**Robot vacuum and mop: product brief**

**Who it is for**
- Households with hard floors and some rugs, who want daily vacuuming and mopping without carrying a machine about.

**Volume and money**
- 100,000 a year.
- Factory cost at most 120 dollars, without the dock.

**Size and mass**
- Passes under furniture with 115 mm of clearance.
- Turns round on the spot between chair legs 420 mm apart.
- At most 5.2 kg, dry.

**Cleaning**
- Suction 4,000 Pa.
- Holds at least 350 ml of dust and 130 ml of water.
- Sweeps right up to a skirting board beside it.
- Mops a track at least 230 mm wide.
- Must not wet carpets.

**Driving**
- 0.25 m/s on a hard floor, over thresholds of 18 mm.
- Finds its own way, by day and night, and stops at stairs.
- Notices furniture at a push of 3 N or less.

**Power**
- 14.4 V supply; runs 2.67 hours at an average of 28 W.

**Use and surroundings**
- Indoors, on wet floors, among hair and grit.
- Withstands a hand leaning on its highest point with 100 N.
- The owner empties it and changes worn cleaning parts without tools.
- Safety to IEC 60335-2-2.

**Existing dock**
- Gives 20 V and 2.5 A to two pads 16 mm wide and 14 mm high, 20 degrees either side of the rear centreline, their lower edges 32 mm above the floor.
- Fills water at the rear, 26 mm left of centre and 62 mm up.

**Our works**
- We mould and assemble small appliances.
- Our toolroom builds moulds with straight side cores, but none that collapse.
- Assembly is by hand, with electric screwdrivers.

# The design

**What the floor asks of it**

Three loads set the drive and the frame. At the mass limit, a 15 degree ramp asks for 5.2 × 9.81 × sin 15° = 13 N of thrust. An 18 mm threshold lifts the belly away from the wheels. A hand puts 100 N on the highest point, wherever that turns out to be.

**A disc, because it turns among chair legs**

A square front would let a wide roller reach into corners. But to turn within 420 mm its front corners must stay within 210 mm of the turning centre, which leaves a body about 297 mm wide if its front lies half that far ahead. The walls of the two wheel hoods alone span 298. A disc 365 across fits. It turns about its axle, 5.5 mm behind its middle, and needs about 378 mm.

A camera alone could steer it and save the turret. It needs light, though, and 115 mm leaves the height. The deck lies at 86 mm and a spinning lidar brings the total to 103. A camera with two line lasers looks ahead for small things. Six cliff sensors watch for stairs.

**Sharing out the disc**

The wheels stand near the middle. The roller lies between them, with the battery and a caster in front. The bin is above and behind the roller, so the dust's way is short. Mops, blower and tank fill the rear. That puts much of the weight behind the axle, so two steel plates lie over the battery: 114 × 55 × 5 mm, or 0.25 kg. They press the caster down with 1.9 N more (0.25 × 9.81 × 105.5 / 136.5). A small tail roller catches the robot if it rocks back.

**A roller that rides the floor**

A roller fixed in the chassis would be simpler, but its guard, 3.5 mm above a hard floor, would plough into a rug. So the roller's housing trails on two pivots 51.5 mm ahead of the roller, and moves 1.5 degrees down and 5.6 up, or 6.4 mm. A silicone bellows joins it to the bin. Side brushes of 70 mm radius reach 186 mm from the centreline, 3.5 beyond the bumper.

**Two pads, not one**

Behind the wheel openings the body has 135 mm of depth, so a single disc 230 mm wide can't fit. Two of 130 mm do, side by side, though each overhangs the round rear by about 9 mm, and mop 260. They turn against each other, so their pull on the robot largely cancels. A spring presses each with about 3 N. At a friction of 1 and a mean radius of 47 mm, that takes 0.14 N m; the drive is rated for 0.25.

A lift for the pads would cost two more mechanisms. To hold the cost it is left out, and an ultrasonic sensor tells the robot to keep off carpet instead.

**Wheels that reach down**

With fixed wheels the belly, 10 mm up, would hang on an 18 mm threshold with the tyres in the air. Each wheel therefore sits on an arm 45 mm long that swings 39 degrees, which gives 30 mm of drop. The arm is also the gear case.

Brushless motors would last longer, but cost more and need three-phase drivers. The wheels get brushed 370 motors. At 75 rpm of the wheel the motor turns 3,900 of its 5,500 rpm and has 24 × (1 − 0.71) = 7 mN m left. Through 52:1, with 5% lost in each of three stages, that is 0.31 N m. The rated 0.3 N m at a 36 mm tyre gives 8.3 N, or 16.7 for both, against the 13 needed. Each output turns in two ball bearings. A ring on the arm reaches into the wheel to keep hair out.

**One family of gears**

Wheels, mops and roller share a module of 0.6. Two compound gears, moulded in two tools, fill nine places. Acetal meshes only with nylon, since acetal wears against itself. Each wheel's train still pairs glass-filled nylon with itself twice; if a life test shows wear despite the grease, one gear must change material. The cases are glass-filled nylon, which gives less than PC-ABS under the gears' push. The side brushes use bought gear motors.

**Feeling the furniture**

The bumper covers the front half and floats on two springs, with 4 mm of travel. A blow on the nose slides it back; one on a flank swings it about the nose. Two switches trip within about 1.5 mm. The springs should give 1.6 N at rest and 2.4 at full travel.

Its wall has an inturned foot and an inturned crown. As one piece that would trap the core, and we build no collapsing ones. So the crown is moulded apart and welded on.

**Air and water at the same end**

Air goes through the bin's filter, over a duct into the blower, and out through foam and a grille. The tank lies at the left rear and feeds a two-channel pump. The dock's water enters a funnel sealed into the rear panel, so spills run down outside. Foam rings close the chassis round the mop shafts.

**Power and moving wires**

The run needs 28 × 2.67 = 75 W h. Eight 18650 cells of 2.6 Ah would hold just that (14.4 V × 5.2 Ah) and miss it once they age. So the pack has eight of 3.3 Ah, in the same size but dearer: 14.4 V × 6.6 Ah = 95 W h. The main board lies ahead of the bin, and a small one at the rear hands on most of the leads there. Each wheel motor's socket sits near the arm's pivot and moves only 15 mm (2 × 21.9 × sin 19.5°). Its loom is tied to the hood and ends in a free loop.

**Shells that leave simple moulds**

At 100,000 a year the housings are injection moulded: PC-ABS for the body, 3 mm thick at chassis and walls, and clear ABS for the tank and for the bin, in which the owner sees the dust. Walls have 0.6 to 1 degree of draft. Where the mould's halves shut on each other they lean about 4 or more, and most snap hooks are formed through tapered windows, without slides. Gaskets are cut from foam. Roller core and flank tabs are sawn from extrusions, which saves their moulds.

**Putting it together and keeping it going**

Wheel, roller and mop modules are built on the bench. Blower, mop drives, panels, tank, wheels and board go into the chassis from above or from the rear, and the deck closes it. On its back it takes bumper, roller module, battery and bottom cover, then caster, roller, brushes and mops. The owner lifts out the bin by its handle, frees the roller guard with two latches, and pulls off side brushes and pads.

**Check against the brief**

- Height: met, 103 of 115 mm. Turning: met, 378 of 420 mm; only bristles reach further, and they bend.
- Mass: met, 4.6 of 5.2 kg; 0.25 is ballast.
- Suction: the blower is rated at just 4,000 Pa, so any leak leaves less at the floor, to be tested. The buyer has to say where the figure counts; if at the floor, a stronger blower is needed. With the mouth blocked, the bellows' rear fold may turn inward; then its 0.6 mm wall must grow.
- Dust: met. The bin's section of 28.3 cm² × 171 mm is 484 ml; filter and handle well leave about 400 for the 350 asked. Water: met, 54 cm² × 27.8 mm = 150 ml, over the 130.
- Sweeping: met, 3.5 mm beyond the side. Mopping: met, 260 mm where 230 will do, with a 0.4 mm gap between the pads.
- Carpets: to be tested; they stay dry only if the sensor sees them in time. None looks behind, so in backing the map has to keep the pads off.
- Daily vacuuming of rugs: missed. To vacuum a rug, the owner must take the pads off. That is the price of having no lift. A question to the buyer, to be answered before release: may the rugs wait for that, or is a lift worth its share of the 120 dollars? For a lift, its two drives and the height for them have to be worked out, as the discs can rise by only 2 mm.
- Speed: met, 75 rpm on a 36 mm tyre is 0.28 m/s, above 0.25.
- Threshold: to be tested. The sloping nose rides up, but the caster must roll over the last 7 mm on a radius of 10.5. The wheels' springs should pull with 8.3 N as the robot stands, but with only 2.4 when a wheel hangs, so grip is weakest just there. If they slip, springs with a steadier pull are needed.
- Finding its way and stairs: to be tested. The line lasers shine through the crease where the front pane turns from flat to round; the flat must be widened past them.
- Push of 3 N: estimated at 2.4 for the springs alone, to be tested. The bumper's friction and the switches come on top; if all pass 3 N, the springs must be softer.
- Run time: met at the average of 28 W. The pack's 95 W h cover the 74.8 needed until a fifth is lost (74.8 / 95 = 0.79). With every drive at its rating the sum is about 87 W, and the pack lasts 1.09 hours.
- 100 N on the turret: to be tested. One of its three legs alone would bear 4.6 MPa (100 N / 21.9 mm²); two struts and a foot under the deck land after 0.3 mm. The sag of the cap's 2 mm top, with 2 mm of room over the lidar's head, is still to be worked out.
- Tool-free care: met. Dock: met, with pads of 16 × 14 mm at 20 degrees, 32 mm up, and the filling point 26 mm left and 62 up.
- Wet floors, hair and grit: to be tested.
- Safety standard: to be tested; the only live metal outside carries 20 V.
- Cost: not costed; the 120 dollars have to be checked before release. Brushed motors, shared gears, pads without a lift and sawn extrusions serve it.
- Works: met, no mould needs a collapsing core.

design.py (build123d, millimetres) builds the pieces and their assembly, and ends with product, the parts list, where each made piece names the folder of its shop programs. Its other words: bodies: what moves as one, the first standing still; joins: how the copies of a body hold; joints: a tree, each at 0 in the pose drawn; stops: copies that meet at the end of a range; couples: gears, screws, belts and cables; followers: pushed along until they touch; rolls: how it runs on the floor; springs: their two ends; cables: drawn only; order: each copy with the way it comes from, and how far; show: about six seconds of the product at work; along: threaded on before the wire is fixed; bends: pressed aside as the other moves; limbs: a latch, tab or flap that bends as part of its piece; yearly: how many are made in a year; spec: the ratings, loads, sizes and flows of such a product; drives: what moves each axis. Part 1 of 5:

FILE: design.py
"""Robot vacuum and mop, 365 across and 103 high. It stands on its wheels; the front is +y, its right side +x."""

import functools
import math

from build123d import *


# ---- Mouldings and screws
DRAFT, RIB_DRAFT, SHUT_OFF = 1, 0.6, 4  # the last where the mould's halves shut on each other
GATE_FLAT = 0.35  # the depth of a flat on a rim that is gated
WALL, COVER_T, SKIN, THIN = 3, 2.5, 2, 1.5  # chassis and shells, bottom cover, ducts and brackets, gear cases
PILOT, CLEAR, BOSS = 2.4, 3.2, 6  # for the 2.9 thread-forming screws
SMALL_PILOT, SMALL_CLEAR, SMALL_BOSS = 1.85, 2.5, 5  # for the 2.2 ones
PRESS = 0.04  # what a pin, a bush or a bearing's inner ring is tight by in plastic; each also has a knurl, or lies between shoulders
CRUSH, CRUSH_RIB = 0.09, 1  # what the ribs of a bearing's seat are tight by, and their diameter
KNURL = 0.06  # a knurl stands 0.2 proud; it is drawn plain, at its mean diameter

# ---- Body
BELLY, FLAT_R, RIM_SLOPE = 10, 151, 25
COVER_FRONT_R, COVER_SIDE_R, COVER_REAR_R = 169, 172.4, 176
BODY_R, BUMPER_R, BUMPER_FLAT = 181, 182.5, 179.3
FLOOR, FLOOR_R = 24, 172  # the chassis floor
FLOOR_TOP = FLOOR + WALL
SHOULDER, DECK, HEIGHT = 76, 86, 103
LID_Z, CEILING = DECK - WALL, DECK - 2 * WALL
SIDE_FROM, SIDE_TO, REAR_FROM = 91.5, 124.4, 126.3  # the white side panels, and the rear one; degrees from the front
FLANK_TAB = [(145.9, -104.6), (144.9, -106.7), (138.4, -110.4), (142.9, -102.8)]
FLANK_PROFILE = [(round(x - FLANK_TAB[0][0], 1), round(y - FLANK_TAB[0][1], 1)) for x, y in FLANK_TAB]
COVER_SCREWS = [(87, 64.5), (51, 125), (158.3, -6)]
SMALL_COVER_SCREW = (74.5, -28)
REAR_COVER_SCREW, REAR_SEAT = (105, -124), 19.5  # under the pads
COVER_SEAT, SEAT_T = 13.6, 1.6
SKID = [(152, -17.5, 3), (149.5, -13, 6), (147.5, -1.5, 20), (150.3, 10), (162.5, 46, 1.2), (168, 10, 40), (167.5, -2, 10), (162.5, -10.5, 20)]
SKID_Z, SKID_KNEE = 9.4, 10
CLIFF_R, CLIFF_L, CLIFF_W = 160, 30, 9.5
CLIFFS = [(18.7, 13.8), (65.7, 13.8), (103, 16.8)]  # degrees from the front, height of the window
CLIFF_STEM, CLIFF_STEM_OFF, CLIFF_FLANGE, CLIFF_CATCH = (22, 5.4, 13.1), -2, 2.4, 11.7
CARPET, CARPET_D = (37, 139), 15
PANEL_LUG_R, PANEL_LUG_Z, SIDE_LUGS, REAR_LUGS = 169, 33, (97, 118), (133, 153)
SHELL_POSTS = [(128, 74), (-128, 74), (84, 122), (-84, 122), (141, -64), (-141, -64), (86, -137), (-14, -163)]
POST_TOP, FRONT_WALL_R = 68, 168
FRONT_WALL = [(9, 16, 44), (16, 19.5, 75), (38.5, 53, 75), (61, 78, 45)]  # degrees from the front, height
LID_R, LID_FRONT, LID_MAGNETS = 158, 36, [(100, -57), (-100, -57), (0, -138)]
SCOOP, SCOOP_Z = (0, -161.5, 30, 21), 77.5  # a fingertip goes in behind the lid, and under its edge
SHELL_STEP_Y, BAY_WALL_Z = -4.9, (60, 76.5)
LIDAR, TURRET_R, TURRET_LEG_R = (0, 76), 34, 27.9
LIDAR_EARS = [(33, 98), (-33, 98), (33, 54)]
KEYS, KEY_D, KEY_BOARD_Z, KEY_BOSS_X = [(-18, 138), (0, 138), (18, 138)], 11, 71.4, 30
KEY_SWITCH_H = 3.8  # of the PTS647 tact switch
STRUT, STRUT_SPAN, STRUT_HOLE_D = (24, 111), 7, 8.6  # two of them take a load on the turret past the main board

# ---- Bumper
BUMPER_FROM, BUMPER_TRAVEL, BUMPER_FOOT = 89.3, 4, 21
BUMPER_RIB_Z = FLOOR_TOP + 0.3  # its ribs ride over the chassis
END_RIB = [(175, BUMPER_RIB_Z), (179, SHOULDER)]  # x, z of the edge of the rib inside each end
BUMPER_YAW = 0.67  # about its nose, which swings a flank 1.7 mm in or out
STRIP_IN, STRIP_OUT, STRIP_SCREW_R, STRIP_SCREWS = 167.8, 175.2, 171.2, (10.8, 35.3, 57, 83.1)
STRIP_POST_D, FLANK_POST = 5.4, 4  # the posts at the flanks reach so much further in
WINDOW_X, WINDOW_Z = 87, (41, 67)
SIDE_WINDOW_Y, SIDE_WINDOW_Z = (24, 50), (46, 56)
BUMP_SPRING, BUMP_SPRING_L, BUMP_SPRING_D, BUMP_SPRING_WIRE = (85, 136), 16, 5.8, 0.35
BUMP_SPRING_Z, SPIGOT = FLOOR_TOP + BUMP_SPRING_D / 2, (4.7, 5, 2)  # a flat tongue in each end of the spring
BUMP_SWITCH, BUMP_SWITCH_Z = (71, 149), FLOOR_TOP + 1
SWITCH_HOLE, SWITCH_FREE = 3.25, 11.2  # from between its holes; it trips 0.6 to 1.4 from free, and bottoms after 4.5
LEVER_HINGE, LEVER_L, LEVER_TIP = (-5.4, 5.3), 10.8, 1.6

# ---- Gears, all of one module
MODULE, SHIFT, BACKLASH = 0.6, 0.3, 0.1
PINION, FAST, SLOW, OUTPUT, MOP_GEAR = 12, 30, 50, 36, 66
PINION_W, WHEEL_W, OUTPUT_W, MOTOR_PINION_W, WHEEL_PINION_W = 5, 2.7, 4.4, 4, 3.6
FIRST_PLANE, SECOND_PLANE, OUTPUT_PLANE, MOTOR_PLANE = 3.6, 0.3, 0.5, 7.9
CASE_H, GEAR_PIN, GEAR_PIN_L, GEAR_BORE = 12, 2, 14, 2.2
MOTOR_D, MOTOR_L, MOTOR_SHAFT, MOTOR_FACE = 24.4, 31, 2, (6, 1.5, 8.5)  # size 370; its face: the boss across and high, two M2.5 so far off the shaft
ROLLER_MOTOR_D, ROLLER_MOTOR_L, ROLLER_MOTOR_SHAFT, ROLLER_MOTOR_FACE = 27.7, 38, 2.3, (10, 2, 8)  # size 385
IDLER_HUB = 8
GEAR_GATE, GATE_PAD, PINION_GATE, GATE_DIMPLE = (4, 0), 2.4, (2.1, 0), 0.4  # the gates' vestiges run clear of bosses and covers

# ---- Drive wheels
AXLE_Y, TYRE_R, TYRE_X, LUGS = -5.5, 36, (108.6, 127), 22
RIM_R, TREAD = 31, 1.7
ARM_X, PIVOT_Y, PIVOT_Z, ARM_SWING = 131, 36, 18, 39
WHEEL_OPENING = [(106.6, -45.7, 2), (133.4, -45.7, 2), (133.4, -23, 1), (146.7, -23, 2), (146.7, 42, 2), (126, 42, 2), (126, 34.5, 1), (106.6, 34.5, 2)]
HOOD = [(106.5, -47, 1.5), (143.5, -47, 1.5), (147, -24), (147, 60.5, 1.5), (99.5, 60.5, 1.5), (99.5, 8, 1.5), (106.5, 8, 3)]
HOOD_TOP, HOOD_EARS = 76, [((153.5, 14), (148, 14)), ((135, -53.5), (135, -48)), ((110, 67), (110, 61.5))]
TRAIN_ANGLE, MOTOR_SEAT = 12, 6.3
CAM_R, CAM_HEEL, CAM_W = 44.5, 92, 10  # about the pivot: radius, degrees from the front, reach inboard
ARM_SCREWS, SPRING_EAR = [(-4, 14.2), (22, 24), (46, -6)], (43.5, 32)  # from the axle
SPRING_X, SPRING_ANCHOR, SPRING_D, SPRING_WIRE = 139, (-39.8, 73.6), 6, 0.6
DROP_SWITCH, CABLE_FORK_Y = (124.3, 35, 70.3), 0
SWITCH_CATCH, SWITCH_WINDOW = 5.05, (6.2, 4.8)  # how far under the switch its catches hold it, and the window over them
TIE_Y, TIE_Z, TIE_BAR, TIE_BUNDLE = 55, 59, 3, 2.4  # the motor's loom is tied to a bar in the hood's inner wall
TIE_W, TIE_T, TIE_HEAD = 2.5, 1, (5, 4.7, 3.6)  # cable tie 2.5 x 100: its strap, and its head's length, width and height
LOOM_WINDOW, LOOM_LOOP, LOOM_BEND_R = (42, 67), (59.7, 29.5), 5.5  # y, z where the loom enters the hood, and of the corner that its loop rounds
ENCODER_SOCKET = (10, 0, -MOTOR_L - 3.6)  # where the loom ends, from the middle of the motor's face
WHEEL_HEX, WHEEL_BEARING, WHEEL_SEATS, WHEEL_SCREW_Z = 6.8, (8, 12, 3.5), (-0.5, -13), -21  # two MR128 bearings, by their outer faces

# ---- Roller
ROLLER_X, ROLLER_Y, ROLLER_R, ROLLER_L = 5, 30.5, 20, 143
CORE_D, CORE_WALL, TUFT_D, TUFT_ROOT = 15, 4.5, 3, 4.2
SLEEVE_R, BLADE_R, BLADE_TWIST, BLADE_ANGLE = 9.5, 18.5, 34, -112
TWIST, V_ANGLE, TUFTS, TUFT_PITCH = 90, 53, 31, 4.55
ROLLER_OPENING = (92.3, -13.3, 56.7)
MOUTH_X, MOUTH_Y = (-70, 80), (11.6, 48.7)
LIP = (MOUTH_X[1] - MOUTH_X[0], 2, 2.5)
GUARD_X, GUARD_Z, GUARD_T, FLANGE_Z = 91, 3.5, 1.8, 12
GUARD_CATCH, LATCH_TOP, LATCH_BARB = FLANGE_Z + SKIN + 0.1, 11.6, (-7, -4, 0.85)  # the barb's ends in y, and its reach
LATCH_LEAF, LATCH_LINK_Y = (28.3, 29.4), (-3.7, -2.6)  # the leaf's faces, from the roller's middle; the link from it to the button
GUARD_LUG, GUARD_PLAY = (25.6, 26.8, -7.2, 0), 0.2  # the lugs that locate the guard: their faces from the roller's middle, and their ends in y
GUARD_PROFILE = [(-10, 12), (-7, 7.5), (9, 3.5), (50, 3.5), (55.8, 8.5), (55.9, 12)]
LATCH_X, HOOK_PITCH = (26.8, 34.4, 50.1, 52), 45  # from the roller's middle: the slot, the button, the gap
BARREL_R, HOUSING_PIVOT, HOUSING_DROP, HOUSING_LIFT, HOUSING_REST = 21, (82, 18.5), 1.5, 5.6, (69, 61, 15)
INLET_X, INLET_Y, COLLAR_Y, COLLAR_TOP, WELL_ROOF, WELL_FRONT = (-30, 40), (12, 25.5), (9.3, 20.7), 43, 52, 59
THROAT_T, THROAT_FOLD, THROAT_FOLD_Z = 0.6, (ROLLER_X, 16.5, 94, 26, 8), (COLLAR_TOP + WELL_ROOF) / 2  # the bellows' wall; its fold: x, y, long, wide, corner
THROAT_FOOT, THROAT_NECK = (2, 1), (1.1, 0.2)  # the foot's seat and skirt; the neck's wall, and what it is tight by
ROLLER_CASE_X, ROLLER_CASE_H, ROLLER_TRAIN = -73.5, 9, (62, 85, 8)
DRIVE_NOTCH, ARM_STEP = (9.7, SHUT_OFF), [(53.8, FLANGE_Z), (55.5, HOUSING_REST[2])]  # radius and draft; y, z of the step under the housing's arms
ROLLER_CASE_EARS, ROLLER_CASE_SCREWS = [(-18.5, 15.6), (23.8, 4.2)], [(-8.5, 14), (29, 19), (13, 45.8)]  # from the roller's axis
ROLLER_CROSS, ROLLER_TILT = (7, 2), 11  # span and thickness of the driving vanes

# ---- Side brushes
BRUSH, BRUSH_R, BRUSH_HUB_R, BRUSH_HUB_TOP, BRUSH_ARM_R = (116, 100), 70, 12.5, 17, 28.5
DISH_R, DISH_DEPTH = 50, 6.5
BRUSH_DRIVE_ANGLE, BRUSH_EARS, BRUSH_EAR_Z, BRUSH_SQUARE = 200, [(10, 16.5), (10, -16.5)], 35, 5
BRUSH_CATCH_Z, BRUSH_HUB_Z, BRUSH_TAB = 13.2, 9.5, (-15, -11.5, -1.25, 1.25)  # heights of the catch and of the hub's face, and the tab's plan

# ---- Mops
MOP, PAD_R, PAD_T, MOP_HUB_R, MOP_PLATE_R = (65, -107), 64.8, 5, 23.5, 12.5
PLATE_STUDS = [(0, 6, 3), (5.2, -3, 3), (-5.2, -3, 3), (9, 0, 2.8), (-9, 0, 2.8)]  # x, y, diameter
PAN_R, PAN_Z, MOP_PLATE_Z, MOP_PLATE_T = 70, 11.6, 7.2, 1
MOP_CASE_Z, MOP_ANGLE, MOP_HEX, MOP_FLOAT = 22, 35, 8, (-1, 2)
MOP_EARS, MOP_LID_SCREWS = [(33, 20.5), (33, -20.5), (-27, 0)], [(-15.3, 17.3), (-15.3, -17.3), (46, 15.2), (46, -15.2)]
MOP_LID_BOSSES, DECKING_Z = [(4, 18.5), (4, -18.5)], 42  # they carry the pump and the tank
PLUNGER, PLUNGER_FILLET = (5, 5, 8.2, 1.6), 0.2  # shank and head, each across and long
MOP_SPRING_Z, MOP_SPRING_D, MOP_SPRING_WIRE, MOP_SPRING_L, MOP_CAP_H = MOP_CASE_Z + PLUNGER[1] + PLUNGER[3], 7.6, 0.5, 8.4, 2.8
NOZZLE, MOP_BOSS_Z, MOP_SEAL = (48, -74), -5.8, (22, 15.6, 3)  # the foam ring closes the pan round each shaft
PAN_SEAMS, HUB_RIBS = (-130, -126), 8
TAIL_Y, TAIL_Z, TAIL_D, TAIL_W = -140, 10.4, 9, 8.6

# ---- Caster
CASTER_Y, CASTER_WELL_R, FORK_R, TRAIL, CASTER_R, CASTER_W = 140, 24.75, 23, 9, 10.5, 22.4
FLANGED_BUSH_BORE = 5  # shaft diameter
FLANGED_BUSH_OD = 7  # housing bore
FLANGED_BUSH_L = 5  # length in all, flange included
FLANGED_BUSH_FLANGE = 11  # flange diameter
FLANGED_BUSH_T = 1  # flange thickness
FLANGED_BUSH_CH = 0.5  # length of the lead-in outside
CASTER_ROOF, STEM_D, STEM_L, STEM_Z, STEM_CHAMFER, STEM_GROOVE = 33, FLANGED_BUSH_BORE - 0.05, 30.5, 25.5, 0.4, (26.4, 28.4, 3)
CASTER_BOSS_TOP = 51  # its two bushes lie 14 apart, so the stem swivels up to a friction of 0.59
STEM_KNURL, STEM_RING = (1, 6.5), 1.5

# ---- Air, water and electrics
BIN_X, BIN_Y, BIN_TOP, BIN_T, BIN_SHELF = 88, (-58, 28), 74.6, 2.2, 58.4
SEAL, SEAL_SHUT = 3, 2.1  # foam at the bin's lid, inlet and filter, and at the mops: free, and squeezed by 30%
BIN_LID_Z, BIN_LID_OVER, BIN_HOOK_X, BIN_LUG, BIN_TAB_Z = BIN_TOP + SEAL_SHUT, 1.4, 56, (12, 1.55, 12), 56
BIN_CATCH, BIN_HOOK_OUT = BIN_TOP - BIN_LUG[2] - 0.05, BIN_LUG[1] + 0.2
BIN_HINGE, KNUCKLE_R, KNUCKLE_W, CHEEK_W, HINGE_PIN = (74, -61, 72.3), 2.2, 6, 3.5, (2, 14)
HINGE_SPAN = KNUCKLE_W + 2 * CHEEK_W + 0.4
DETENT, DETENT_L = (BIN_X + BIN_LID_OVER - 0.7, sum(BIN_Y) / 2, BIN_LID_Z + BIN_T + 0.9), 10  # its tip reaches over the bin's lid
BIN_WELL, BIN_WELL_Z, BIN_HANDLE = (0, -20, 60, 28), 67, (10, 3)  # x, y, long, wide; its floor; the bar across it
BIN_LIP_Z, BIN_MAGNET = BIN_SHELF + 5.5, (44, 64)
FLAP = [(11.6, 0), (25.6, 0), (25.7, 5), (24.8, 5), (24.8, 0.6), (11.6, 0.6)]  # y, and the height over the lip
FLAP_L = INLET_X[1] - INLET_X[0] + 1
LID_GASKET, INLET_GASKET, INLET_GASKET_Y = (2 * BIN_X + 1.3, BIN_Y[1] - BIN_Y[0] + 1.3, 6.65), (74, 17.2), 19.1
OUTLET_X, OUTLET_Z = 33, (43, 67)
FILTER, FILTER_RIM = (110, 10, 42), 4
BLOWER, BLOWER_R, BLOWER_Z, BLOWER_FOOT_R, BLOWER_FOOT_Z, BLOWER_SEAT = (0, -110), 39, (26, 56), 29, 19.8, 14.8
EXHAUST_X, EXHAUST_Y, EXHAUST_Z = (10, 36), -156, (30, 54)
PLENUM, FOAM_Y = (21, 46.5, 48, 34), -164  # x, z, wide, high
DUCT = [(42, -60.85, 4), (-42, -60.85, 4), (-42, -74, 6), (-24, -98, 10), (-24, -134, 23), (24, -134, 23), (24, -98, 10), (42, -74, 6)]
DUCT_Z, DUCT_EAR_X = (39, 58, 73), 30
DUCT_GASKET, GASKET_WEB, BLOWER_GASKET, EXHAUST_FOAM = (76, 32, 4), 5, (42, 32, 3), (PLENUM[2] - 0.5, PLENUM[3] - 0.5, 6, 1.8)
TANK = [(-42, -64, 4), (-94, -64, 4), (-94, -92, 3), (-141, -92, 4), (-119, -121, 30), (-88, -146, 30), (-64, -156, 4), (-18, -156, 4), (-18, -147.5, 4), (-42, -128, 6)]
TANK_TOP, TANK_EARS, TANK_OUTLET, FILL, VENT = 74, [((-36, -161), (-46, -152)), ((-139, -84), (-134, -95))], (-64, -70), (-26, 62), (-80, -110)
FILL_D, PROBE, PROBE_D, PROBE_TIPS = 14, (-108, -106), 8, (46, 46, 72)  # the level probe's pins: common, empty, full
DOCK_EYE, DOCK_EYE_D, DOCK_EYE_Y = (52, 56), 8, (-172.5, -164.5)
BATTERY, BATTERY_Y, BATTERY_Z, BAY_ROOF, BAY_PLAY = (135, 37, 37), 93, 13.2, 50.5, 1.1  # eight 18650 cells
POD_X, POD_DEPTH, BATTERY_PLUG, BLADES = (8, 52), 11, (30, 68, 14, 8), (-4.5, 0, 4.5)  # behind the cells: the protection board, and the socket for plus, thermistor and minus
WEIGHT, WEIGHT_R, WEIGHT_Y, WEIGHT_HOLE, WEIGHT_HOLE_D = (114, 55, 2.5), 4, 100, (40, 121), 2.7  # a stack of two plates
BOARD = [(-20, 36), (72, 36), (72, 126), (-72, 126), (-72, 76), (-20, 76)]
BOARD_Z, BOARD_T, BOARD_HOLE_D, BOARD_HOLES = 61, 1.6, 2.4, [(-14, 42), (40, 42), (65, 106), (-65, 106)]
ADAPTER, ADAPTER_ANGLE, ADAPTER_Z, ADAPTER_SIZE, ADAPTER_HOLE = (118, -106), 49, 46, (56, 26), (12, -4)
KEY_BOARD = (70, 22)
CAMERA_POSTS, CAMERA_Z = [(16, 146), (-16, 146)], 46
WALL_SENSOR, WALL_SENSOR_Z = (157.5, 40), CAMERA_Z
CONTACT_ANGLE, CONTACT_R, CONTACT_Z, CONTACT_TAIL, CONTACT_BEND, CONTACT = 160, 167, 32, 4, 1.5, (16, 0.5, 13.6, 14)  # width, thickness, foot, face; the face lies on the panel's outside
SPEAKER = (28, -73)
VISION, VISION_SIZE = (47, 76), (26, 32, 3.2)
ANTENNA, ANTENNA_SIZE, COAX_D = (113, -15), (8, 30, 0.2), 1.13  # the Wi-Fi antenna lies on the right hood, away from metal
HEAT_SINK, HEAT_SINK_FIN = (*VISION_SIZE[:2], 2.5, 12, 6), 1.5  # width, length, base, height, fins
SOCKETS = {"battery": (72, 49, 0), "right wheel": (72, 68, 0), "trunk": (72, 89, 0), "right brush": (72, 116, 0), "right sensors": (52, 126, 90), "camera": (10, 126, 90), "keys": (-9, 126, 90),
           "left rear": (-30, 126, 90), "left sensors": (-52, 126, 90), "left brush": (-72, 116, 180), "lidar": (-72, 98, 180), "left wheel": (-72, 85, 180), "roller": (-27, 76, 270)}  # on the edge: x, y, the way it faces
ADAPTER_SOCKETS = {"mop": (7.5, 8), "pump": (-2.5, 9), "blower": (-17, 8.5), "contacts": (-22, -7.5), "speaker": (-4.6, -9.3), "cliff": (4, -9.3), "receiver": (0, -2)}
BIN_SENSOR = (49, 39.5)


def polar(r, degrees):
    return r * math.cos(math.radians(degrees)), r * math.sin(math.radians(degrees))


def rim(r, degrees):
    """The point at radius r, so many degrees from the front toward the right."""
    return polar(r, 90 - degrees)


def both(*points):
    return [(side * p[0], *p[1:]) for p in points for side in (1, -1)]


def lean(height, draft=DRAFT):
    return abs(height) * math.tan(math.radians(draft))


def belly_z(r):
    return BELLY + lean(r - FLAT_R, RIM_SLOPE)


def rect(x0, x1, y0, y1, r=0):
    return [(x0, y0, r), (x1, y0, r), (x1, y1, r), (x0, y1, r)]


def around(x, y, long, wide, r=0):
    return rect(x - long / 2, x + long / 2, y - wide / 2, y + wide / 2, r)


def hexagon(flats):
    return [polar(flats / math.sqrt(3), 60 * k) for k in range(6)]


def cross(span, thick, at=(0, 0)):
    a, b = span / 2, thick / 2
    return [(at[0] + x * c - y * s, at[1] + x * s + y * c) for c, s in ((1, 0), (0, 1), (-1, 0), (0, -1)) for x, y in ((a, -b), (a, b), (b, b))]


def belt(*circles):
    """The corners of a taut belt round circles (x, y, r)."""
    reach = lambda c, a: c[0] * math.cos(a) + c[1] * math.sin(a) + c[2]
    touched = [max(circles, key=lambda c: reach(c, math.radians(k + 0.5))) for k in range(360)]
    ring = [c for k, c in enumerate(touched) if c != touched[k - 1]]
    leave = [math.atan2(b[1] - a[1], b[0] - a[0]) - math.acos((a[2] - b[2]) / math.dist(a[:2], b[:2])) for a, b in zip(ring, ring[1:] + ring[:1])]
    corners = []
    for k, (x, y, r) in enumerate(ring):
        wrap = (leave[k] - leave[k - 1]) % math.tau
        count = math.ceil(wrap / 2.6)
        for i in range(count):
            dx, dy = polar(r / math.cos(wrap / count / 2), math.degrees(leave[k - 1] + wrap * (i + 0.5) / count))
            corners.append((x + dx, y + dy, r))
    return corners


def outline(corners, inset=0, z=0):
    """A closed wire through corners (x, y) or (x, y, radius), moved inward by inset."""
    if sum(a[0] * b[1] - a[1] * b[0] for a, b in zip(corners, corners[1:] + corners[:1])) < 0:
        corners = corners[::-1]
    spots, ends = [Vector(c[0], c[1], z) for c in corners], []
    for k, spot in enumerate(spots):
        come, go = (spot - spots[k - 1]).normalized(), (spots[(k + 1) % len(spots)] - spot).normalized()
        turn = math.atan2(come.cross(go).Z, come.dot(go))
        inward = Vector(0, 0, 1).cross(come + go).normalized()
        tip, side = spot + inward * (inset / math.cos(turn / 2)), math.copysign(1, turn)
        r = max(corners[k][2] - side * inset, 0.1) if corners[k][2:] and corners[k][2] else 0
        back = r * math.tan(abs(turn) / 2)
        ends.append((tip - come * back, tip + inward * (side * r * (1 / math.cos(turn / 2) - 1)), tip + go * back))
    edges = []
    for (start, middle, end), following in zip(ends, ends[1:] + ends[:1]):
        if (end - start).length > 1e-6:
            edges.append(Edge.make_three_point_arc(start, middle, end))
        if (following[0] - end).length > 1e-6:
            edges.append(Edge.make_line(end, following[0]))
    return Wire(edges)


def block(corners, z0, z1, inset=0, draft=None):
    """The outline at z0, raised or sunk to z1, where its draft makes it smaller. Walls to 3 high have none."""
    draft = (DRAFT if abs(z1 - z0) > 3.01 else 0) if draft is None else draft
    if not draft:
        return Solid.extrude(Face(outline(corners, inset, z0)), (0, 0, z1 - z0))
    return Solid.make_loft([outline(corners, inset, z0), outline(corners, inset + lean(z1 - z0, draft), z1)], ruled=True)


def post(at, d, z0, z1, draft=None):
    """A round boss or hole of diameter d at z0, which its draft makes smaller toward z1."""
    draft = (RIB_DRAFT if abs(z1 - z0) > 3.01 else 0) if draft is None else draft
    foot = Plane((at[0], at[1], z0), x_dir=(1, 0, 0), z_dir=(0, 0, z1 - z0))
    return Solid.make_cone(d / 2, d / 2 - lean(z1 - z0, draft), abs(z1 - z0), foot) if draft else Solid.make_cylinder(d / 2, abs(z1 - z0), foot)


def pin(at, d, z0, z1):
    return post(at, d, z0, z1, 0)


def bearing_seat(d, mouth, shoulder):
    """The hole for a ball bearing of diameter d. Eight crush ribs grip it, and take up the moulding's scatter."""
    ribs = [pin(polar((d - CRUSH + CRUSH_RIB) / 2, angle + 20), CRUSH_RIB, mouth, shoulder) for angle in range(0, 360, 45)]
    return post((0, 0), d + 0.3, mouth, shoulder, RIB_DRAFT).cut(*ribs)


def turned(profile, at=(0, 0)):
    """A profile of corners (r, z) revolved about an upright axis."""
    return Solid.revolve(Face(outline(profile)).moved(Rot(90, 0, 0)), 360, Axis.Z).moved(Location((at[0], at[1], 0), (0, 0, -90)))


def along_x(profile, x0, x1):
    """A profile of corners (y, z) drawn out along x."""
    return block(profile, x0, x1, draft=0).moved(Plane.YZ.location)


def along_y(profile, y0, y1):
    """A profile of corners (x, z) drawn out along y."""
    return block(profile, -y0, -y1, draft=0).moved(Plane.XZ.location)


def cross_hole(y, z, d, x0, x1):
    return pin((y, z), d, x0, x1).moved(Plane.YZ.location)


def cut(*tools):
    add(list(tools), mode=Mode.SUBTRACT)


def keep(tool):
    add(tool, mode=Mode.INTERSECT)


def inside_corners(shape, *levels):
    """The level edges at these heights, or all edges, in which two faces meet in a sharp inside corner."""
    borders, found = {}, ShapeList()
    for face in shape.faces():
        for edge in face.edges():
            if not levels or any(all(abs((edge @ t).Z - z) < 0.001 for t in (0, 0.4, 1)) for z in levels):
                borders.setdefault(edge, []).append((face, edge))
    for (face, edge), (other, _) in (pair for pair in borders.values() if len(pair) == 2):
        if face.normal_at(edge @ 0.5).cross(other.normal_at(edge @ 0.5)).dot(edge % 0.5) < -0.5:
            found.append(edge)
    return found


def rooted(floor, wall, r, *levels):
    """A wall on a floor, with its root rounded."""
    joined = floor.solid().fuse(wall)
    return joined.fillet(r, inside_corners(joined, *levels))


def common(a, b):
    return a.intersect(b).solids()[0]


def paired(*solids):
    """The solids, and their mirror images on the left side."""
    return [s for solid in solids for s in (solid, solid.mirror(Plane.YZ))]


def mirrored(shape, plane):
    with BuildPart() as piece:
        add(shape)
        mirror(about=plane, mode=Mode.REPLACE)
    return piece.part


def at_rim(degrees, r=0, z=0):
    """A frame on the rim: its y points outward."""
    return Location((*rim(r, degrees), z), (0, 0, -degrees))


def other_side(place):
    """The place on the left side for a piece that is symmetric about its own XZ plane."""
    p, flip = Plane(place), lambda v: (-v.X, v.Y, v.Z)
    return Plane(flip(p.origin), x_dir=flip(p.x_dir), z_dir=flip(p.z_dir)).location


def sides(*places):
    return [*places, *map(other_side, places)]


def spot(place, x=0, y=0, z=0):
    return tuple(round(v, 3) for v in (place * Pos(x, y, z)).position)


def from_below(x, y, z):
    return Location((x, y, z), (180, 0, 0))


# ---- Gear trains
def tip_r(teeth):
    return MODULE * (teeth / 2 + 1 + (SHIFT if teeth == PINION else -SHIFT))


def toothed(teeth, shift=None):
    """The face of an involute spur gear of 20 degrees, with a tooth on +x."""
    shift = (SHIFT if teeth == PINION else -SHIFT) if shift is None else shift
    pitch, pressure = MODULE * teeth / 2, math.radians(20)
    base, root, tip = pitch * math.cos(pressure), pitch + MODULE * (shift - 1.25), pitch + MODULE * (shift + 1)
    involute = lambda r: math.tan(a := math.acos(min(base / r, 1))) - a
    half = lambda r: math.degrees((MODULE * (math.pi / 2 + 2 * shift * math.tan(pressure)) - BACKLASH) / (2 * pitch) + involute(pitch) - involute(r))
    low, edges = max(base, root), []
    for k in range(teeth):
        on = lambda r, side, n=k: Vector(*polar(r, 360 * n / teeth + side * half(r)))
        edges += [Edge.make_line(on(root, -1), on(low, -1))] if low > root else []
        edges += [Edge.make_three_point_arc(on(low, -1), on((low + tip) / 2, -1), on(tip, -1)), Edge.make_line(on(tip, -1), on(tip, 1))]
        edges += [Edge.make_three_point_arc(on(tip, 1), on((low + tip) / 2, 1), on(low, 1))]
        edges += [Edge.make_line(on(low, 1), on(root, 1))] if low > root else []
        edges += [Edge.make_line(on(root, 1), on(root, -1, k + 1))]
    return Face(Wire(edges))


def train(stages, start=0):
    """From the output to the motor, by stages (teeth, teeth of the driver, direction): each shaft's x, y and the turn at which it meshes."""
    shafts = [(0, 0, start)]
    for teeth, driver, angle in stages:
        x, y, turn = shafts[-1]
        dx, dy = polar(MODULE * (teeth + driver) / 2, angle)
        shafts.append((x + dx, y + dy, angle + 180 - (180 - (angle - turn) * teeth) / driver))
    return shafts


def on_shaft(frame, shaft, z):
    return frame * Location((shaft[0], shaft[1], z), (0, 0, shaft[2]))


WHEEL_STAGES = [(OUTPUT, PINION, TRAIN_ANGLE), (SLOW, PINION, TRAIN_ANGLE), (SLOW, PINION, TRAIN_ANGLE)]  # 52:1; with all the pins' play, the tooth roots of its last stage bear 25 MPa as rated and 84 at a hard stall
MOP_STAGES = [(MOP_GEAR, PINION, 0), (SLOW, PINION, 0), (FAST, PINION, 0)]  # 57:1
ROLLER_STAGES = [(OUTPUT, OUTPUT, ROLLER_TRAIN[0]), (OUTPUT, PINION, ROLLER_TRAIN[1]), (FAST, PINION, ROLLER_TRAIN[2])]  # 7.5:1
WHEEL_SHAFTS, MOP_SHAFTS, ROLLER_SHAFTS = train(WHEEL_STAGES), train(MOP_STAGES, -MOP_ANGLE), train(ROLLER_STAGES)
room = lambda shaft, teeth: (shaft[0], shaft[1], tip_r(teeth) + 0.9)
PIVOT = (PIVOT_Y - AXLE_Y, PIVOT_Z - TYRE_R)
ARM_ROOM = belt(room(WHEEL_SHAFTS[0], OUTPUT), room(WHEEL_SHAFTS[1], SLOW), room(WHEEL_SHAFTS[2], SLOW), (*WHEEL_SHAFTS[3][:2], 12.7), (*PIVOT, 4))
MOP_ROOM = belt(room(MOP_SHAFTS[0], MOP_GEAR), room(MOP_SHAFTS[1], SLOW), (*MOP_SHAFTS[3][:2], 11.3))
ROLLER_ROOM = belt(room(ROLLER_SHAFTS[0], OUTPUT), room(ROLLER_SHAFTS[1], OUTPUT), room(ROLLER_SHAFTS[2], FAST), (*ROLLER_SHAFTS[3][:2], 11.5))

ARM = Plane((ARM_X, AXLE_Y, TYRE_R), x_dir=(0, 1, 0), z_dir=(1, 0, 0)).location
MOP_DRIVE = Location((*MOP, MOP_CASE_Z), (0, 0, MOP_ANGLE))
ROLLER_DRIVE = Plane((ROLLER_CASE_X, ROLLER_Y, ROLLER_R), x_dir=(0, 1, 0), z_dir=(1, 0, 0)).location  # the gears lie toward its -z
ROLLER = Plane((ROLLER_X, ROLLER_Y, ROLLER_R), x_dir=(0, 1, 0), z_dir=(1, 0, 0)).location
BRUSH_DRIVE = Location((*BRUSH, 0), (0, 0, BRUSH_DRIVE_ANGLE))
ADAPTER_PLACE = Location((*ADAPTER, ADAPTER_Z), (0, 0, ADAPTER_ANGLE))
ADAPTER_HOLES = both(ADAPTER_HOLE)
BLOWER_FEET = [(BLOWER[0] + dx, BLOWER[1] + dy) for dx, dy in (rim(BLOWER_FOOT_R, a) for a in (0, 120, 240))]
TURRET_LEGS = [(LIDAR[0] + dx, LIDAR[1] + dy) for dx, dy in (rim(TURRET_LEG_R, a) for a in (60, 180, 300))]
STRIP_POSTS = both(*(rim(STRIP_SCREW_R, a) for a in STRIP_SCREWS))
BUMPER_NOSE, BUMP_PAD_Y = STRIP_POSTS[0][1], BUMP_SWITCH[1] + SWITCH_FREE + 0.1
sway = lambda y: lean(BUMPER_NOSE - y, BUMPER_YAW)
CELLS = around(0, BATTERY_Y, *BATTERY[:2], 2)
PACK = [CELLS[0], *((x, CELLS[0][1] - back, r) for x, back, r in ((POD_X[0], 0, 5), (POD_X[0], POD_DEPTH, 2), (POD_X[1], POD_DEPTH, 2), (POD_X[1], 0, 5))), *CELLS[1:]]
BAY = [(x, y, r + 1 if r > 2 else r) for x, y, r in PACK]  # its outside is rounder beside the pod
BAY_TOP, WELL_TOP, PAN_TOP = BAY_ROOF + WALL, WELL_ROOF + WALL, PAN_Z + WALL


# ---- Underside and chassis
def belly(rise):
    """All that lies above the outer face of the belly, or above a face so much further in."""
    far = COVER_REAR_R + 4
    knee = FLAT_R - lean(rise, RIM_SLOPE / 2)
    body = turned([(0, BELLY + rise), (knee, BELLY + rise), (far, BELLY + rise + lean(far - knee, RIM_SLOPE)), (far, 40), (0, 40)])
    ball = (DISH_R**2 + DISH_DEPTH**2) / (2 * DISH_DEPTH)
    top, (dr, dz) = BELLY + DISH_DEPTH + rise, polar(ball, 72)
    arc = Edge.make_three_point_arc((0, 0, top), (polar(ball, 81)[0], 0, top - ball + polar(ball, 81)[1]), (dr, 0, top - ball + dz))
    dish = Solid.revolve(Face(Wire([arc, *Wire.make_polygon([arc @ 1, (0, 0, top - ball + dz), arc @ 0], close=False).edges()])), 360, Axis.Z)
    return body.cut(*paired(dish.moved(Location((*BRUSH, 0), (0, 0, 40)))))


def mop_field(r, reach, z0, z1, draft=None):
    """The field round both mops, within a radius of the body's centre."""
    return common(block(belt(*both((*MOP, r))), z0, z1, draft=draft), post((0, 0), 2 * reach, z0, z1, draft).moved(Rot(0, 0, 90)))


def battery_notch():
    """The room for the battery's bay in the ring round the caster."""
    return block(around(0, BATTERY_Y, 40, 47.7), 13.6, BUMPER_FOOT - 0.4, draft=-SHUT_OFF)


def make_bottom_cover():
    half_x, rear, front = ROLLER_OPENING
    top, lip, (rest_x, rest_y, rest_z) = BELLY + COVER_T, BUMPER_FOOT - 0.4, HOUSING_REST
    seats = [(p, 7, COVER_SEAT, CLEAR) for p in both(*COVER_SCREWS)] + [(p, 4.6, COVER_SEAT, SMALL_CLEAR) for p in both(SMALL_COVER_SCREW)]
    seats += [(p, 7, REAR_SEAT, CLEAR) for p in both(REAR_COVER_SCREW)]
    ramp = lambda rise: along_x([(-30, SKID_Z + rise), (SKID_KNEE, SKID_Z + rise), (50, 17.5 + rise), (50, 30), (-30, 30)], 140, 175)
    with BuildPart() as cover:
        add(belly(0))
        # skids beside the wheels, and level pads for the four front cliff sensors
        add(paired(common(block(SKID, 19, SKID_Z - 1, draft=2), ramp(0))))
        for angle, z in CLIFFS[:2]:
            pad = common(block(rect(-16.6, 16.6, -6.2, 12, 2), 19, z, draft=2), along_x([(-8, z), (5.9, z), (9.5, 18.4), (9.5, 19), (-8, 19)], -20, 20))
            add(paired(pad.moved(at_rim(angle, CLIFF_R))))
        cut(belly(COVER_T))
        cut(*paired(common(block([(153, -12, 1.5), (150.5, -1.5, 8), (152.6, 9), (161.5, 33, 0.8), (165.6, 9, 10), (165, -2, 6), (160.5, -9, 6)], 22, SKID_Z), ramp(COVER_T))))
        # the rim: narrowest where the bumper slides over it, widest at the rear
        keep(pin((0, 0), 2 * COVER_FRONT_R, 0, 30).fuse(
            common(pin((0, 0), 2 * COVER_SIDE_R, 0, 30), block(rect(-200, 200, -200, -3), 0, 30, draft=0)),
            common(pin((0, 0), 2 * COVER_REAR_R, 0, 30), block([(0, 0), rim(400, 129.2), (0, -400), rim(400, -129.2)], 0, 30, draft=0))))
        add([lobe.cut(pin((0, 0), 2 * COVER_FRONT_R - 3, 0, 30)).solids()[0] for lobe in [*(pin(p, 38, lip - 2.4, lip) for p in both(BRUSH)), pin((0, CASTER_Y - 20), 101, lip - 2.4, lip)]])
        # rings round the brushes and the caster, upstands round wheels and roller
        add([post(p, 30.4, BELLY + DISH_DEPTH + 1, z) for p in both(BRUSH) for z in (lip, 15.4)])
        add(common(post((0, CASTER_Y), 2 * CASTER_WELL_R + 3.4, 11, lip), belly(1)).cut(battery_notch()))
        add(paired(block([(104.8, -44), (106.6, -44), (106.6, 28), (104.8, 28)], top - 0.5, FLOOR - 0.3, draft=RIB_DRAFT)))
        add(block([(half_x + 2, 52), (half_x + 2, rear - 2), (-half_x - 2, rear - 2), (-half_x - 2, 52), (-half_x - 0.2, 52), (-half_x - 0.2, rear - 0.2), (half_x + 0.2, rear - 0.2), (half_x + 0.2, 52)], top - 0.5, FLOOR - 0.3, draft=RIB_DRAFT))
        # ribs under the battery; rests for the roller housing's arms and pivots
        add([block(around(x, BATTERY_Y, 1.2, 34), top - 0.5, BATTERY_Z) for x in (-54, -18, 18, 54)])
        add(paired(block(around(rest_x, rest_y, 10, 1.6), top - 0.5, rest_z - lean(HOUSING_PIVOT[0] - rest_y + 0.8, HOUSING_DROP), draft=RIB_DRAFT), block(around(84.5, HOUSING_PIVOT[0], 2, 8), 14, HOUSING_PIVOT[1] - 1.6)))
        add(paired(*(block(around(x, PIVOT_Y, 1.6, 8), z, PIVOT_Z + 3) for x, z in ((94.8, top - 0.5), (151.8, 13.5)))))  # they keep the arms' pivots in
        add([common(post(p, d + 3, seat + SEAT_T, 8, draft=-DRAFT), belly(1) if p[0] ** 2 < 150**2 else block(around(*p, 20, 20), SKID_Z + 1, 30, draft=0)) for p, d, seat, _ in seats])
        cut(*(post(p, d, seat, 5, draft=-DRAFT) for p, d, seat, _ in seats), *(pin(p, hole, 5, 30) for p, _, _, hole in seats))
        # room for the bumper's strip, and for the pivots of arms and housing
        cut(common(turned(rect(164, 180, lip, 30)), block(rect(-200, 200, -3, 200), 0, 30, draft=0)))
        cut(*paired(block(around(148, PIVOT_Y, 6, 12), 14.1, 17), block(around(77.6, HOUSING_PIVOT[0] + 1, 9, 8), 14.3, 17)))
        cut(along_x([(166, 16.7), (171, 19.9), (171, 16.7)], -35, 35))  # the nose rides up a 20 mm threshold
        cut(block(rect(-20, 20, -180, GATE_FLAT - COVER_REAR_R), 20, 30, draft=0))  # a flat keeps the gate's vestige off the rear panel
        # openings
        cut(*paired(block(WHEEL_OPENING, 5, 30, draft=0)), block(rect(-half_x, half_x, rear, front, 2), 5, 30, draft=0))
        cut(post((0, CASTER_Y), 2 * CASTER_WELL_R, 9, 30), pin(CARPET, CARPET_D + 0.5, 5, 30), *(post(p, 2 * BRUSH_HUB_R + 1.7, 15, 30, draft=DRAFT) for p in both(BRUSH)))
        cut(*paired(*(block(around(0, 0, CLIFF_L + 0.5, CLIFF_W + 0.5, 2), 11, 24).moved(at_rim(a, CLIFF_R)) for a, _ in CLIFFS)))
        cut(mop_field(PAN_R + 0.5, FLAT_R + 0.5, 5, 30, draft=0))
        cut(common(block(belt(*both((*MOP, PAN_R + 4.7))), BELLY - 1, BELLY + 1.1, draft=63), pin((0, 0), 2 * FLAT_R + 6, 0, 30)))
    return cover.part


def well(grow):
    """The roller's well, which slopes at the rear under the bin."""
    half_x, rear, _ = ROLLER_OPENING
    z0 = FLOOR + grow / 2
    profile = [(rear - 1.21 * grow + 0.69 * (z0 - FLOOR), z0), (6 - 0.52 * grow, WELL_ROOF + grow), (70, WELL_ROOF + grow), (70, z0)]
    return common(block(rect(-half_x, half_x, -30, WELL_FRONT, 2), FLOOR, 60, inset=-grow), along_x(profile, -100, 100))


def spigot(x, y, way):
    """A pointed tongue from a seat of the bumper's spring into its coils."""
    wide, long, thick = SPIGOT
    half = [(wide / 2, -0.5), (wide / 2, long - 2.2), (0.9, long)]
    return block([(x + side * dx, y + way * dy) for side, run in ((1, half), (-1, half[::-1])) for dx, dy in run], BUMP_SPRING_Z - thick / 2, BUMP_SPRING_Z + thick / 2)


def motor_notch():
    """The opening for the roller's drive in the front wall of the well."""
    return block(rect(-88, -22, WELL_FRONT - 2.5, 66), WELL_ROOF, 33, draft=SHUT_OFF)


def tail_windows():
    """The windows over the jaws of the tail roller's axle."""
    return paired(block(rect(4, 8.2, TAIL_Y - 1.3, TAIL_Y + 1.3), TAIL_Z - 0.95, 20, draft=-SHUT_OFF))

def make_chassis():
    columns = [(p, TANK_TOP - WALL, PILOT) for p, _ in TANK_EARS] + [(spot(ADAPTER_PLACE, *p), ADAPTER_Z, SMALL_PILOT) for p in ADAPTER_HOLES] + [(WALL_SENSOR, WALL_SENSOR_Z, SMALL_PILOT)]
    columns += [(p, BAY_TOP, SMALL_PILOT) for p in both(WEIGHT_HOLE)]
    standing = [(spot(place, *p), PAN_TOP, MOP_CASE_Z + CASE_H - WALL, PILOT) for place in sides(MOP_DRIVE) for p in MOP_EARS]
    standing += [(spot(place, *p), FLOOR_TOP, BRUSH_EAR_Z, PILOT) for place in sides(BRUSH_DRIVE) for p in BRUSH_EARS]
    standing += [(p, FLOOR_TOP, PANEL_LUG_Z, SMALL_PILOT) for p in both(*(rim(PANEL_LUG_R, a) for a in SIDE_LUGS + REAR_LUGS))]
    standing += [(p, FLOOR_TOP, CONTACT_Z, SMALL_PILOT) for p in both(rim(CONTACT_R, CONTACT_ANGLE))]
    standing += [(p, WELL_TOP if p[1] < WELL_FRONT else BAY_TOP, BOARD_Z, SMALL_PILOT) for p in BOARD_HOLES]
    standing += [(p, CASTER_ROOF + WALL, CAMERA_Z, SMALL_PILOT) for p in CAMERA_POSTS]
    hanging = [(p, COVER_SEAT + SEAT_T, PILOT) for p in both(*COVER_SCREWS)] + [(p, COVER_SEAT + SEAT_T, SMALL_PILOT) for p in both(SMALL_COVER_SCREW)]
    hanging += [(p, REAR_SEAT + SEAT_T, PILOT) for p in both(REAR_COVER_SCREW)]
    hood_ears = both(*(ear for ear, _ in HOOD_EARS))
    size = {PILOT: BOSS, SMALL_PILOT: SMALL_BOSS - 0.4}
    pivot_y, pivot_z = HOUSING_PIVOT
    with BuildPart() as chassis:
        with BuildSketch(Plane.XY.offset(FLOOR)):
            with Locations((0, -BUMPER_TRAVEL)):
                Circle(STRIP_OUT - 0.7)
            for side in (1, -1):  # room for the bumper to swing
                with Locations((side * sway(0), -BUMPER_TRAVEL / 2)):
                    Circle(STRIP_OUT - 0.2, mode=Mode.INTERSECT)
            with Locations((0, 84.5)):
                Rectangle(400, 169, mode=Mode.INTERSECT)
            with BuildSketch(mode=Mode.PRIVATE) as rear:
                Circle(FLOOR_R)
                Rectangle(400, 200, align=(Align.CENTER, Align.MAX), mode=Mode.INTERSECT)
            add(rear.sketch)
        extrude(amount=WALL)
        # the pan over the mops, and the wells of roller, battery and caster
        floor, pan = chassis.part, mop_field(PAN_R + 0.2, FLAT_R + 0.2, FLOOR + 1, PAN_Z, draft=DRAFT)
        corners = [edge for edge in pan.edges().filter_by(GeomType.CIRCLE, reverse=True) if abs(edge.center().X) > MOP[0] + 1]
        caster_well = post((0, CASTER_Y), 2 * (CASTER_WELL_R + WALL), FLOOR + 1, CASTER_ROOF + WALL).fuse(post((0, CASTER_Y), 12, CASTER_ROOF + 1, CASTER_BOSS_TOP))
        for wall in (pan.fillet(2, corners), well(WALL), *(block(BAY, FLOOR + 1, z, inset=-WALL - BAY_PLAY) for z in (BAY_TOP, 14.2)), caster_well):
            add(rooted(floor, wall, WALL / 2, FLOOR, FLOOR_TOP, CASTER_ROOF + WALL))
        add(post(CARPET, CARPET_D + 3.6, FLOOR + 1, 30))
        cut(mop_field(PAN_R - 2.2, FLAT_R - 2.2, FLOOR_TOP + 1, PAN_TOP, draft=DRAFT))
        bay = block(PACK, 13, BAY_ROOF, inset=-BAY_PLAY, draft=RIB_DRAFT)
        cut(well(0), bay, post((0, CASTER_Y), 2 * CASTER_WELL_R + 0.3, 13, CASTER_ROOF))
        fillet(inside_corners(chassis.part, PAN_TOP, CASTER_ROOF, WELL_ROOF), WALL / 2)
        fillet(inside_corners(chassis.part, BAY_ROOF), BAY_PLAY)
        cut(block(rect(0, 60, 50, WELL_FRONT), FLOOR - 2, FLOOR), common(bay, block(around(*BATTERY_PLUG), BAY_ROOF - 2, BAY_ROOF, inset=-2)))  # the second seats the connector's flange
        # stiffening ribs and the front wall
        add(paired(block(rect(73, 96, 107, 108.6), FLOOR + 1, 19, draft=RIB_DRAFT), block(rect(20, 21.6, 113.5, 123), FLOOR + 1, 13, draft=RIB_DRAFT)))
        add(block(around(-12, 66.5, 1.8, 13), FLOOR + 1, 48, draft=RIB_DRAFT))
        rib = along_x([(-24, FLOOR + 1), (-24, FLOOR), (-22.9, FLOOR, WALL / 4), (-22.8, 14), (-21.2, 14), (-21.1, FLOOR, WALL / 4), (-20, FLOOR), (-20, FLOOR + 1)], -100, 100)
        add([common(rib, block(around(0, -22, 196, 6), FLOOR + 1, 13, draft=RIB_DRAFT))] + [block(around(x, -29, 1.8, 14), FLOOR + 1, 14.5, draft=RIB_DRAFT) for x in (-54, -18, 18, 54)])
        inner, outer = FRONT_WALL_R - WALL, FRONT_WALL_R
        for k, (start, end, top) in enumerate(FRONT_WALL):
            root = WALL / 2 * (k > 0)  # a rib of the bumper comes up to the first
            wall = turned([(inner, FLOOR_TOP, WALL / 2), (inner - 2, FLOOR_TOP), (inner - 2, FLOOR + 1), (outer + 2, FLOOR + 1), (outer + 2, FLOOR_TOP), (outer, FLOOR_TOP, root), (outer - 0.55, SHOULDER), (inner + 0.55, SHOULDER)])
            wedge = block([rim(100, start), rim(200, start), rim(200, end), rim(100, end)], FLOOR, top, inset=-0.5, draft=RIB_DRAFT)
            add(paired(common(wall, wedge).moved(Pos(0, -BUMPER_TRAVEL, 0))))
        cut(*(pin(p, 18.4, FLOOR_TOP, FLOOR_TOP + 2) for p in both(BRUSH)))  # room for the side brushes' gearboxes
        # cheeks that guide the bin
        cheek = along_y([(BIN_X - 0.6, FLOOR + 1), (BIN_X + 4.5, FLOOR + 1), (BIN_X + 4.5, FLOOR_TOP), (BIN_X + 2.7, FLOOR_TOP, WALL / 2), (BIN_X + 2.3, WELL_ROOF), (BIN_X - 0.1, WELL_ROOF)], -45, 10)
        add(paired(common(cheek, block(rect(80, 100, -39, 8), FLOOR, 60, draft=RIB_DRAFT)).cut(well(1))))
        # posts and bosses
        add([post(p, 9.6, POST_TOP, FLOOR + 1, draft=-DRAFT) for p in SHELL_POSTS] + [post(p, 6.6, top, FLOOR + 1, draft=-DRAFT) for p, top, _ in columns])
        add([post(p, size[hole], z1, z0 - 0.5, draft=-RIB_DRAFT) for p, z0, z1, hole in standing] + [post(p, size[hole], z0, FLOOR + 1, draft=-RIB_DRAFT) for p, z0, hole in hanging])
        add([post(p, BOSS, FLOOR + 1, 19) for p in hood_ears])
        cut(*(post(p, PILOT, FLOOR_TOP, 19) for p in hood_ears))
        add([post(p, BOSS, FLOOR + 1, 31) for p in both(REAR_COVER_SCREW)] + [post(p, 10, PAN_TOP - 0.5, BLOWER_FOOT_Z + 1) for p in BLOWER_FEET])
        cut(*(post(p, 7.1, BLOWER_FOOT_Z + 1, BLOWER_FOOT_Z - 3) for p in BLOWER_FEET))  # cups that hold the rubber washers, and lead in the blower's feet
        add(paired(block(rect(81.5, 88.5, pivot_y - 4, pivot_y + 4), FLOOR + 1, pivot_z - 1.4)))
        # cradles of the bumper's springs, seats of its switches with its stops beside them, water nozzles, speaker ring
        x, y = BUMP_SPRING
        add(paired(block([(x - 5.3, y + 9), (x - 5.3, y - WALL), (x + 5.3, y - WALL), (x + 5.3, y + 9), (x + 3.2, y + 9), (x + 3.2, y), (x - 3.2, y), (x - 3.2, y + 9)], FLOOR + 1, 34, draft=RIB_DRAFT)))
        wide, long, thick = SPIGOT
        add(paired(spigot(x, y, 1)))
        cut(*paired(block(rect(x - wide / 2 - 0.2, x + wide / 2 + 0.2, y, y + long + 0.2), FLOOR, FLOOR_TOP)))
        x, y = BUMP_SWITCH
        add(paired(block(around(x, y + 1.5, 12.8, 7), FLOOR + 1, BUMP_SWITCH_Z), pin((x + SWITCH_HOLE, y), 1.9, FLOOR + 1, BUMP_SWITCH_Z + 3), block(rect(x - 10.6, x - 7.6, y - 1, BUMP_PAD_Y - BUMPER_TRAVEL), FLOOR + 1, 33, draft=RIB_DRAFT)))
        cut(*paired(pin((x - SWITCH_HOLE, y), 1.4, FLOOR, BUMP_SWITCH_Z)))
        add([post(p, 3.6, PAN_TOP - 0.5, 20, draft=2) for p in both(NOZZLE)] + [post(SPEAKER, 31, PAN_TOP - 0.5, PAN_TOP + 3, draft=RIB_DRAFT)])
        cut(pin(SPEAKER, 28, PAN_TOP + 1, 20), pin(SPEAKER, 24, PAN_TOP, 20), *(pin(tuple(Vector(SPEAKER) + Vector(polar(7.5, a))), 5, 5, 20) for a in range(0, 360, 60)))
        # under the pan: its raised edge, a bar, and the jaws and dome of the tail roller
        add(mop_field(PAN_R - 1, FLAT_R - 1, PAN_Z - 0.8, PAN_Z + 0.5).cut(mop_field(PAN_R - 2.4, FLAT_R + 5, 0, 20, draft=0)))
        add([block(rect(-14.5, 25, -58, -55.5), PAN_Z - 0.8, PAN_Z + 0.5), block(around(0, TAIL_Y, 13, 13.6, 3), PAN_TOP - 0.5, 17.2)])
        add(paired(block(rect(5, 11.6, TAIL_Y - 2.6, TAIL_Y + 2.6), TAIL_Z - 1.8, PAN_Z)))
        cut(block(around(0, TAIL_Y, 10, 10.6, 1.5), 8, 15.6), block(around(0, TAIL_Y, 20.4, 1.9), 8, TAIL_Z + 1.25, draft=0))
        cut(*tail_windows(), *paired(block(rect(8, 10.2, TAIL_Y - 1.3, TAIL_Y + 1.3), 8, TAIL_Z + 1.25, draft=0)))
        cut(*(pin(p, 1.5, 5, 20) for p in both((2.5, -67), NOZZLE)), *(pin(p, d, 5, z) for p in both(MOP) for d, z in ((36, PAN_Z + 1), (14, PAN_TOP + 1))))
        cut(*(pin(p, MOP_SEAL[0] + 1, MOP_CASE_Z + MOP_BOSS_Z - SEAL_SHUT, PAN_TOP + 1) for p in both(MOP)))  # seats of the foam rings
        cut(*(block(around(0, y, 24, 0.8), PAN_Z - 1, PAN_Z + 0.4) for y in PAN_SEAMS))
        # screw holes
        cut(*(post(p, 6.4, POST_TOP - WALL, FLOOR - 1, draft=-DRAFT) for p in SHELL_POSTS), *(post(p, 3.4, top - 10, FLOOR - 1, draft=-DRAFT) for p, top, _ in columns), *(post(p, 4.6, BLOWER_SEAT, 10, draft=-DRAFT) for p in BLOWER_FEET))
        cut(*(pin(p, CLEAR, POST_TOP - 5, POST_TOP) for p in SHELL_POSTS), *(post(p, hole, top, top - 10.5) for p, top, hole in columns), *(pin(p, SMALL_CLEAR, 10, 20) for p in BLOWER_FEET))
        cut(*(post(p, hole, z1, z0 - 1.6) for p, z0, z1, hole in standing), *(post(p, hole, z0, 32) for p, z0, hole in hanging))
        # openings: wheels, roller motor, throat, brush shafts, sensors, caster stem, battery connector, bumper posts
        cut(*paired(block([(106.5, -47, 1.5), (143.5, -47, 1.5), (147, -24), (147, 30), (151.3, 30), (151.3, 42), (147, 42), (147, 50, 1.5), (99.5, 50, 1.5), (99.5, 42), (95.5, 42), (95.5, 30), (99.5, 30), (99.5, 8), (106.5, 8)], FLOOR, FLOOR_TOP + 2, draft=0)))
        cut(block([(-88, 20, 2), (-69, 20, 2), (-69, 29, 2), (-22, 29, 2), (-22, 66, 2), (-88, 66, 2)], WELL_ROOF, 60, draft=-DRAFT), motor_notch(), block(rect(-72, -30, 66, 72), BAY_TOP, BAY_TOP - 1.8), block(rect(*INLET_X, *INLET_Y, 4), WELL_ROOF, WELL_TOP))
        cut(*(pin(p, 12.4, FLOOR, FLOOR_TOP) for p in both(BRUSH)), post(CARPET, CARPET_D + 0.2, FLOOR, 31), block(around(*BATTERY_PLUG), BAY_ROOF, BAY_TOP))
        outer, long, flange, thick, stem = FLANGED_BUSH_OD, FLANGED_BUSH_L, FLANGED_BUSH_FLANGE, FLANGED_BUSH_T, (0, CASTER_Y)
        cut(pin(stem, flange + 0.3, CASTER_ROOF, CASTER_ROOF + thick), pin(stem, outer - PRESS, CASTER_ROOF, CASTER_ROOF + long + 0.3),
            pin(stem, outer - PRESS, CASTER_BOSS_TOP, CASTER_BOSS_TOP - long + 0.7), post(stem, outer - 0.6, CASTER_ROOF, CASTER_BOSS_TOP))
        for angle, z in CLIFFS:  # each cliff sensor snaps in between two ribs and a ledge
            (long, wide, _), ledge, place = CLIFF_STEM, z + CLIFF_CATCH, lambda *solids: paired(*(s.moved(at_rim(angle, CLIFF_R)) for s in solids))
            add(place(*(block(around(x, CLIFF_STEM_OFF, 1.6, 5), FLOOR + 1, z + CLIFF_FLANGE + 0.05, draft=RIB_DRAFT) for x in (13.2, -13.2)), block(around(0, CLIFF_STEM_OFF, long + 4, wide + 4, 1), FLOOR + 1, ledge)))
            cut(*place(block(around(0, CLIFF_STEM_OFF, long + 0.2, wide + 0.2), FLOOR, ledge, draft=0 if ledge < FLOOR_TOP else RIB_DRAFT), block(around(0, CLIFF_STEM_OFF, long + 2, wide + 0.2), ledge, ledge + 3)))
        cut(*paired(block(rect(81, 87.3, pivot_y - 1.6, pivot_y + 1.6), 15, pivot_z + 1.6, draft=0)))
        half = STRIP_POST_D / 2 + 0.2
        cut(*(block(rect(x - half - sway(y), x + half + sway(y), y - BUMPER_TRAVEL - half - 0.1, y + 15, half - 0.1), FLOOR, FLOOR_TOP) for x, y in STRIP_POSTS[:6]))
        x, y = STRIP_POSTS[6]
        cut(*paired(block(rect(x - FLANK_POST - half - sway(y), x + 10, y - BUMPER_TRAVEL - half - 0.1, y + half - 0.2, 1), FLOOR, FLOOR_TOP)))
    return chassis.part


# ---- Panels and bumper
def bowl(r, foot, round_r, rise=0):
    """The body within a side wall that leans out to r at the shoulder and is rounded at its foot; rise gives its inside."""
    top = SHOULDER + bool(rise)
    return turned([(0, foot + rise), (r - rise - lean(SHOULDER - foot), foot + rise, max(round_r - rise, 0.5)), (r - rise + lean(top - SHOULDER), top), (0, top)]).moved(Rot(0, 0, 180 if r < BUMPER_R else 0))


def sector(start, end):
    """A wedge between two angles from the front, with draft on its ends."""
    return block([rim(60, start), *(rim(260, start + (end - start) * k / 4) for k in range(5)), rim(60, end)], DECK + 1, 15, draft=RIB_DRAFT, inset=-0.4)


def lugs(angles, within):
    """Screw lugs that stand on ribs off a panel's wall."""
    z = PANEL_LUG_Z
    lug = block(rect(-1.3, 1.3, PANEL_LUG_R + 1.6, 190), BELLY, z + 2).fuse(pin((0, PANEL_LUG_R), 6, z, z + 2))
    return [common(lug.moved(at_rim(a)), within) for a in angles]


def under_lugs(r):
    """The room for the bottom cover's rim of radius r, and for the chassis."""
    return turned([(0, 15), (r + 0.45, 15), (r + 0.3, belly_z(r) + WALL), (FLOOR_R + 0.1, PANEL_LUG_Z), (0, PANEL_LUG_Z)]).moved(Rot(0, 0, 180))


def within_end_ribs():
    """The room between the leaning ribs that stiffen the ends of the side panels."""
    foot, r = belly_z(COVER_SIDE_R) + WALL, BODY_R - WALL - 0.1
    return turned([(0, foot), (r - lean(SHOULDER - foot, SHUT_OFF), foot), (r, SHOULDER), (0, SHOULDER)])
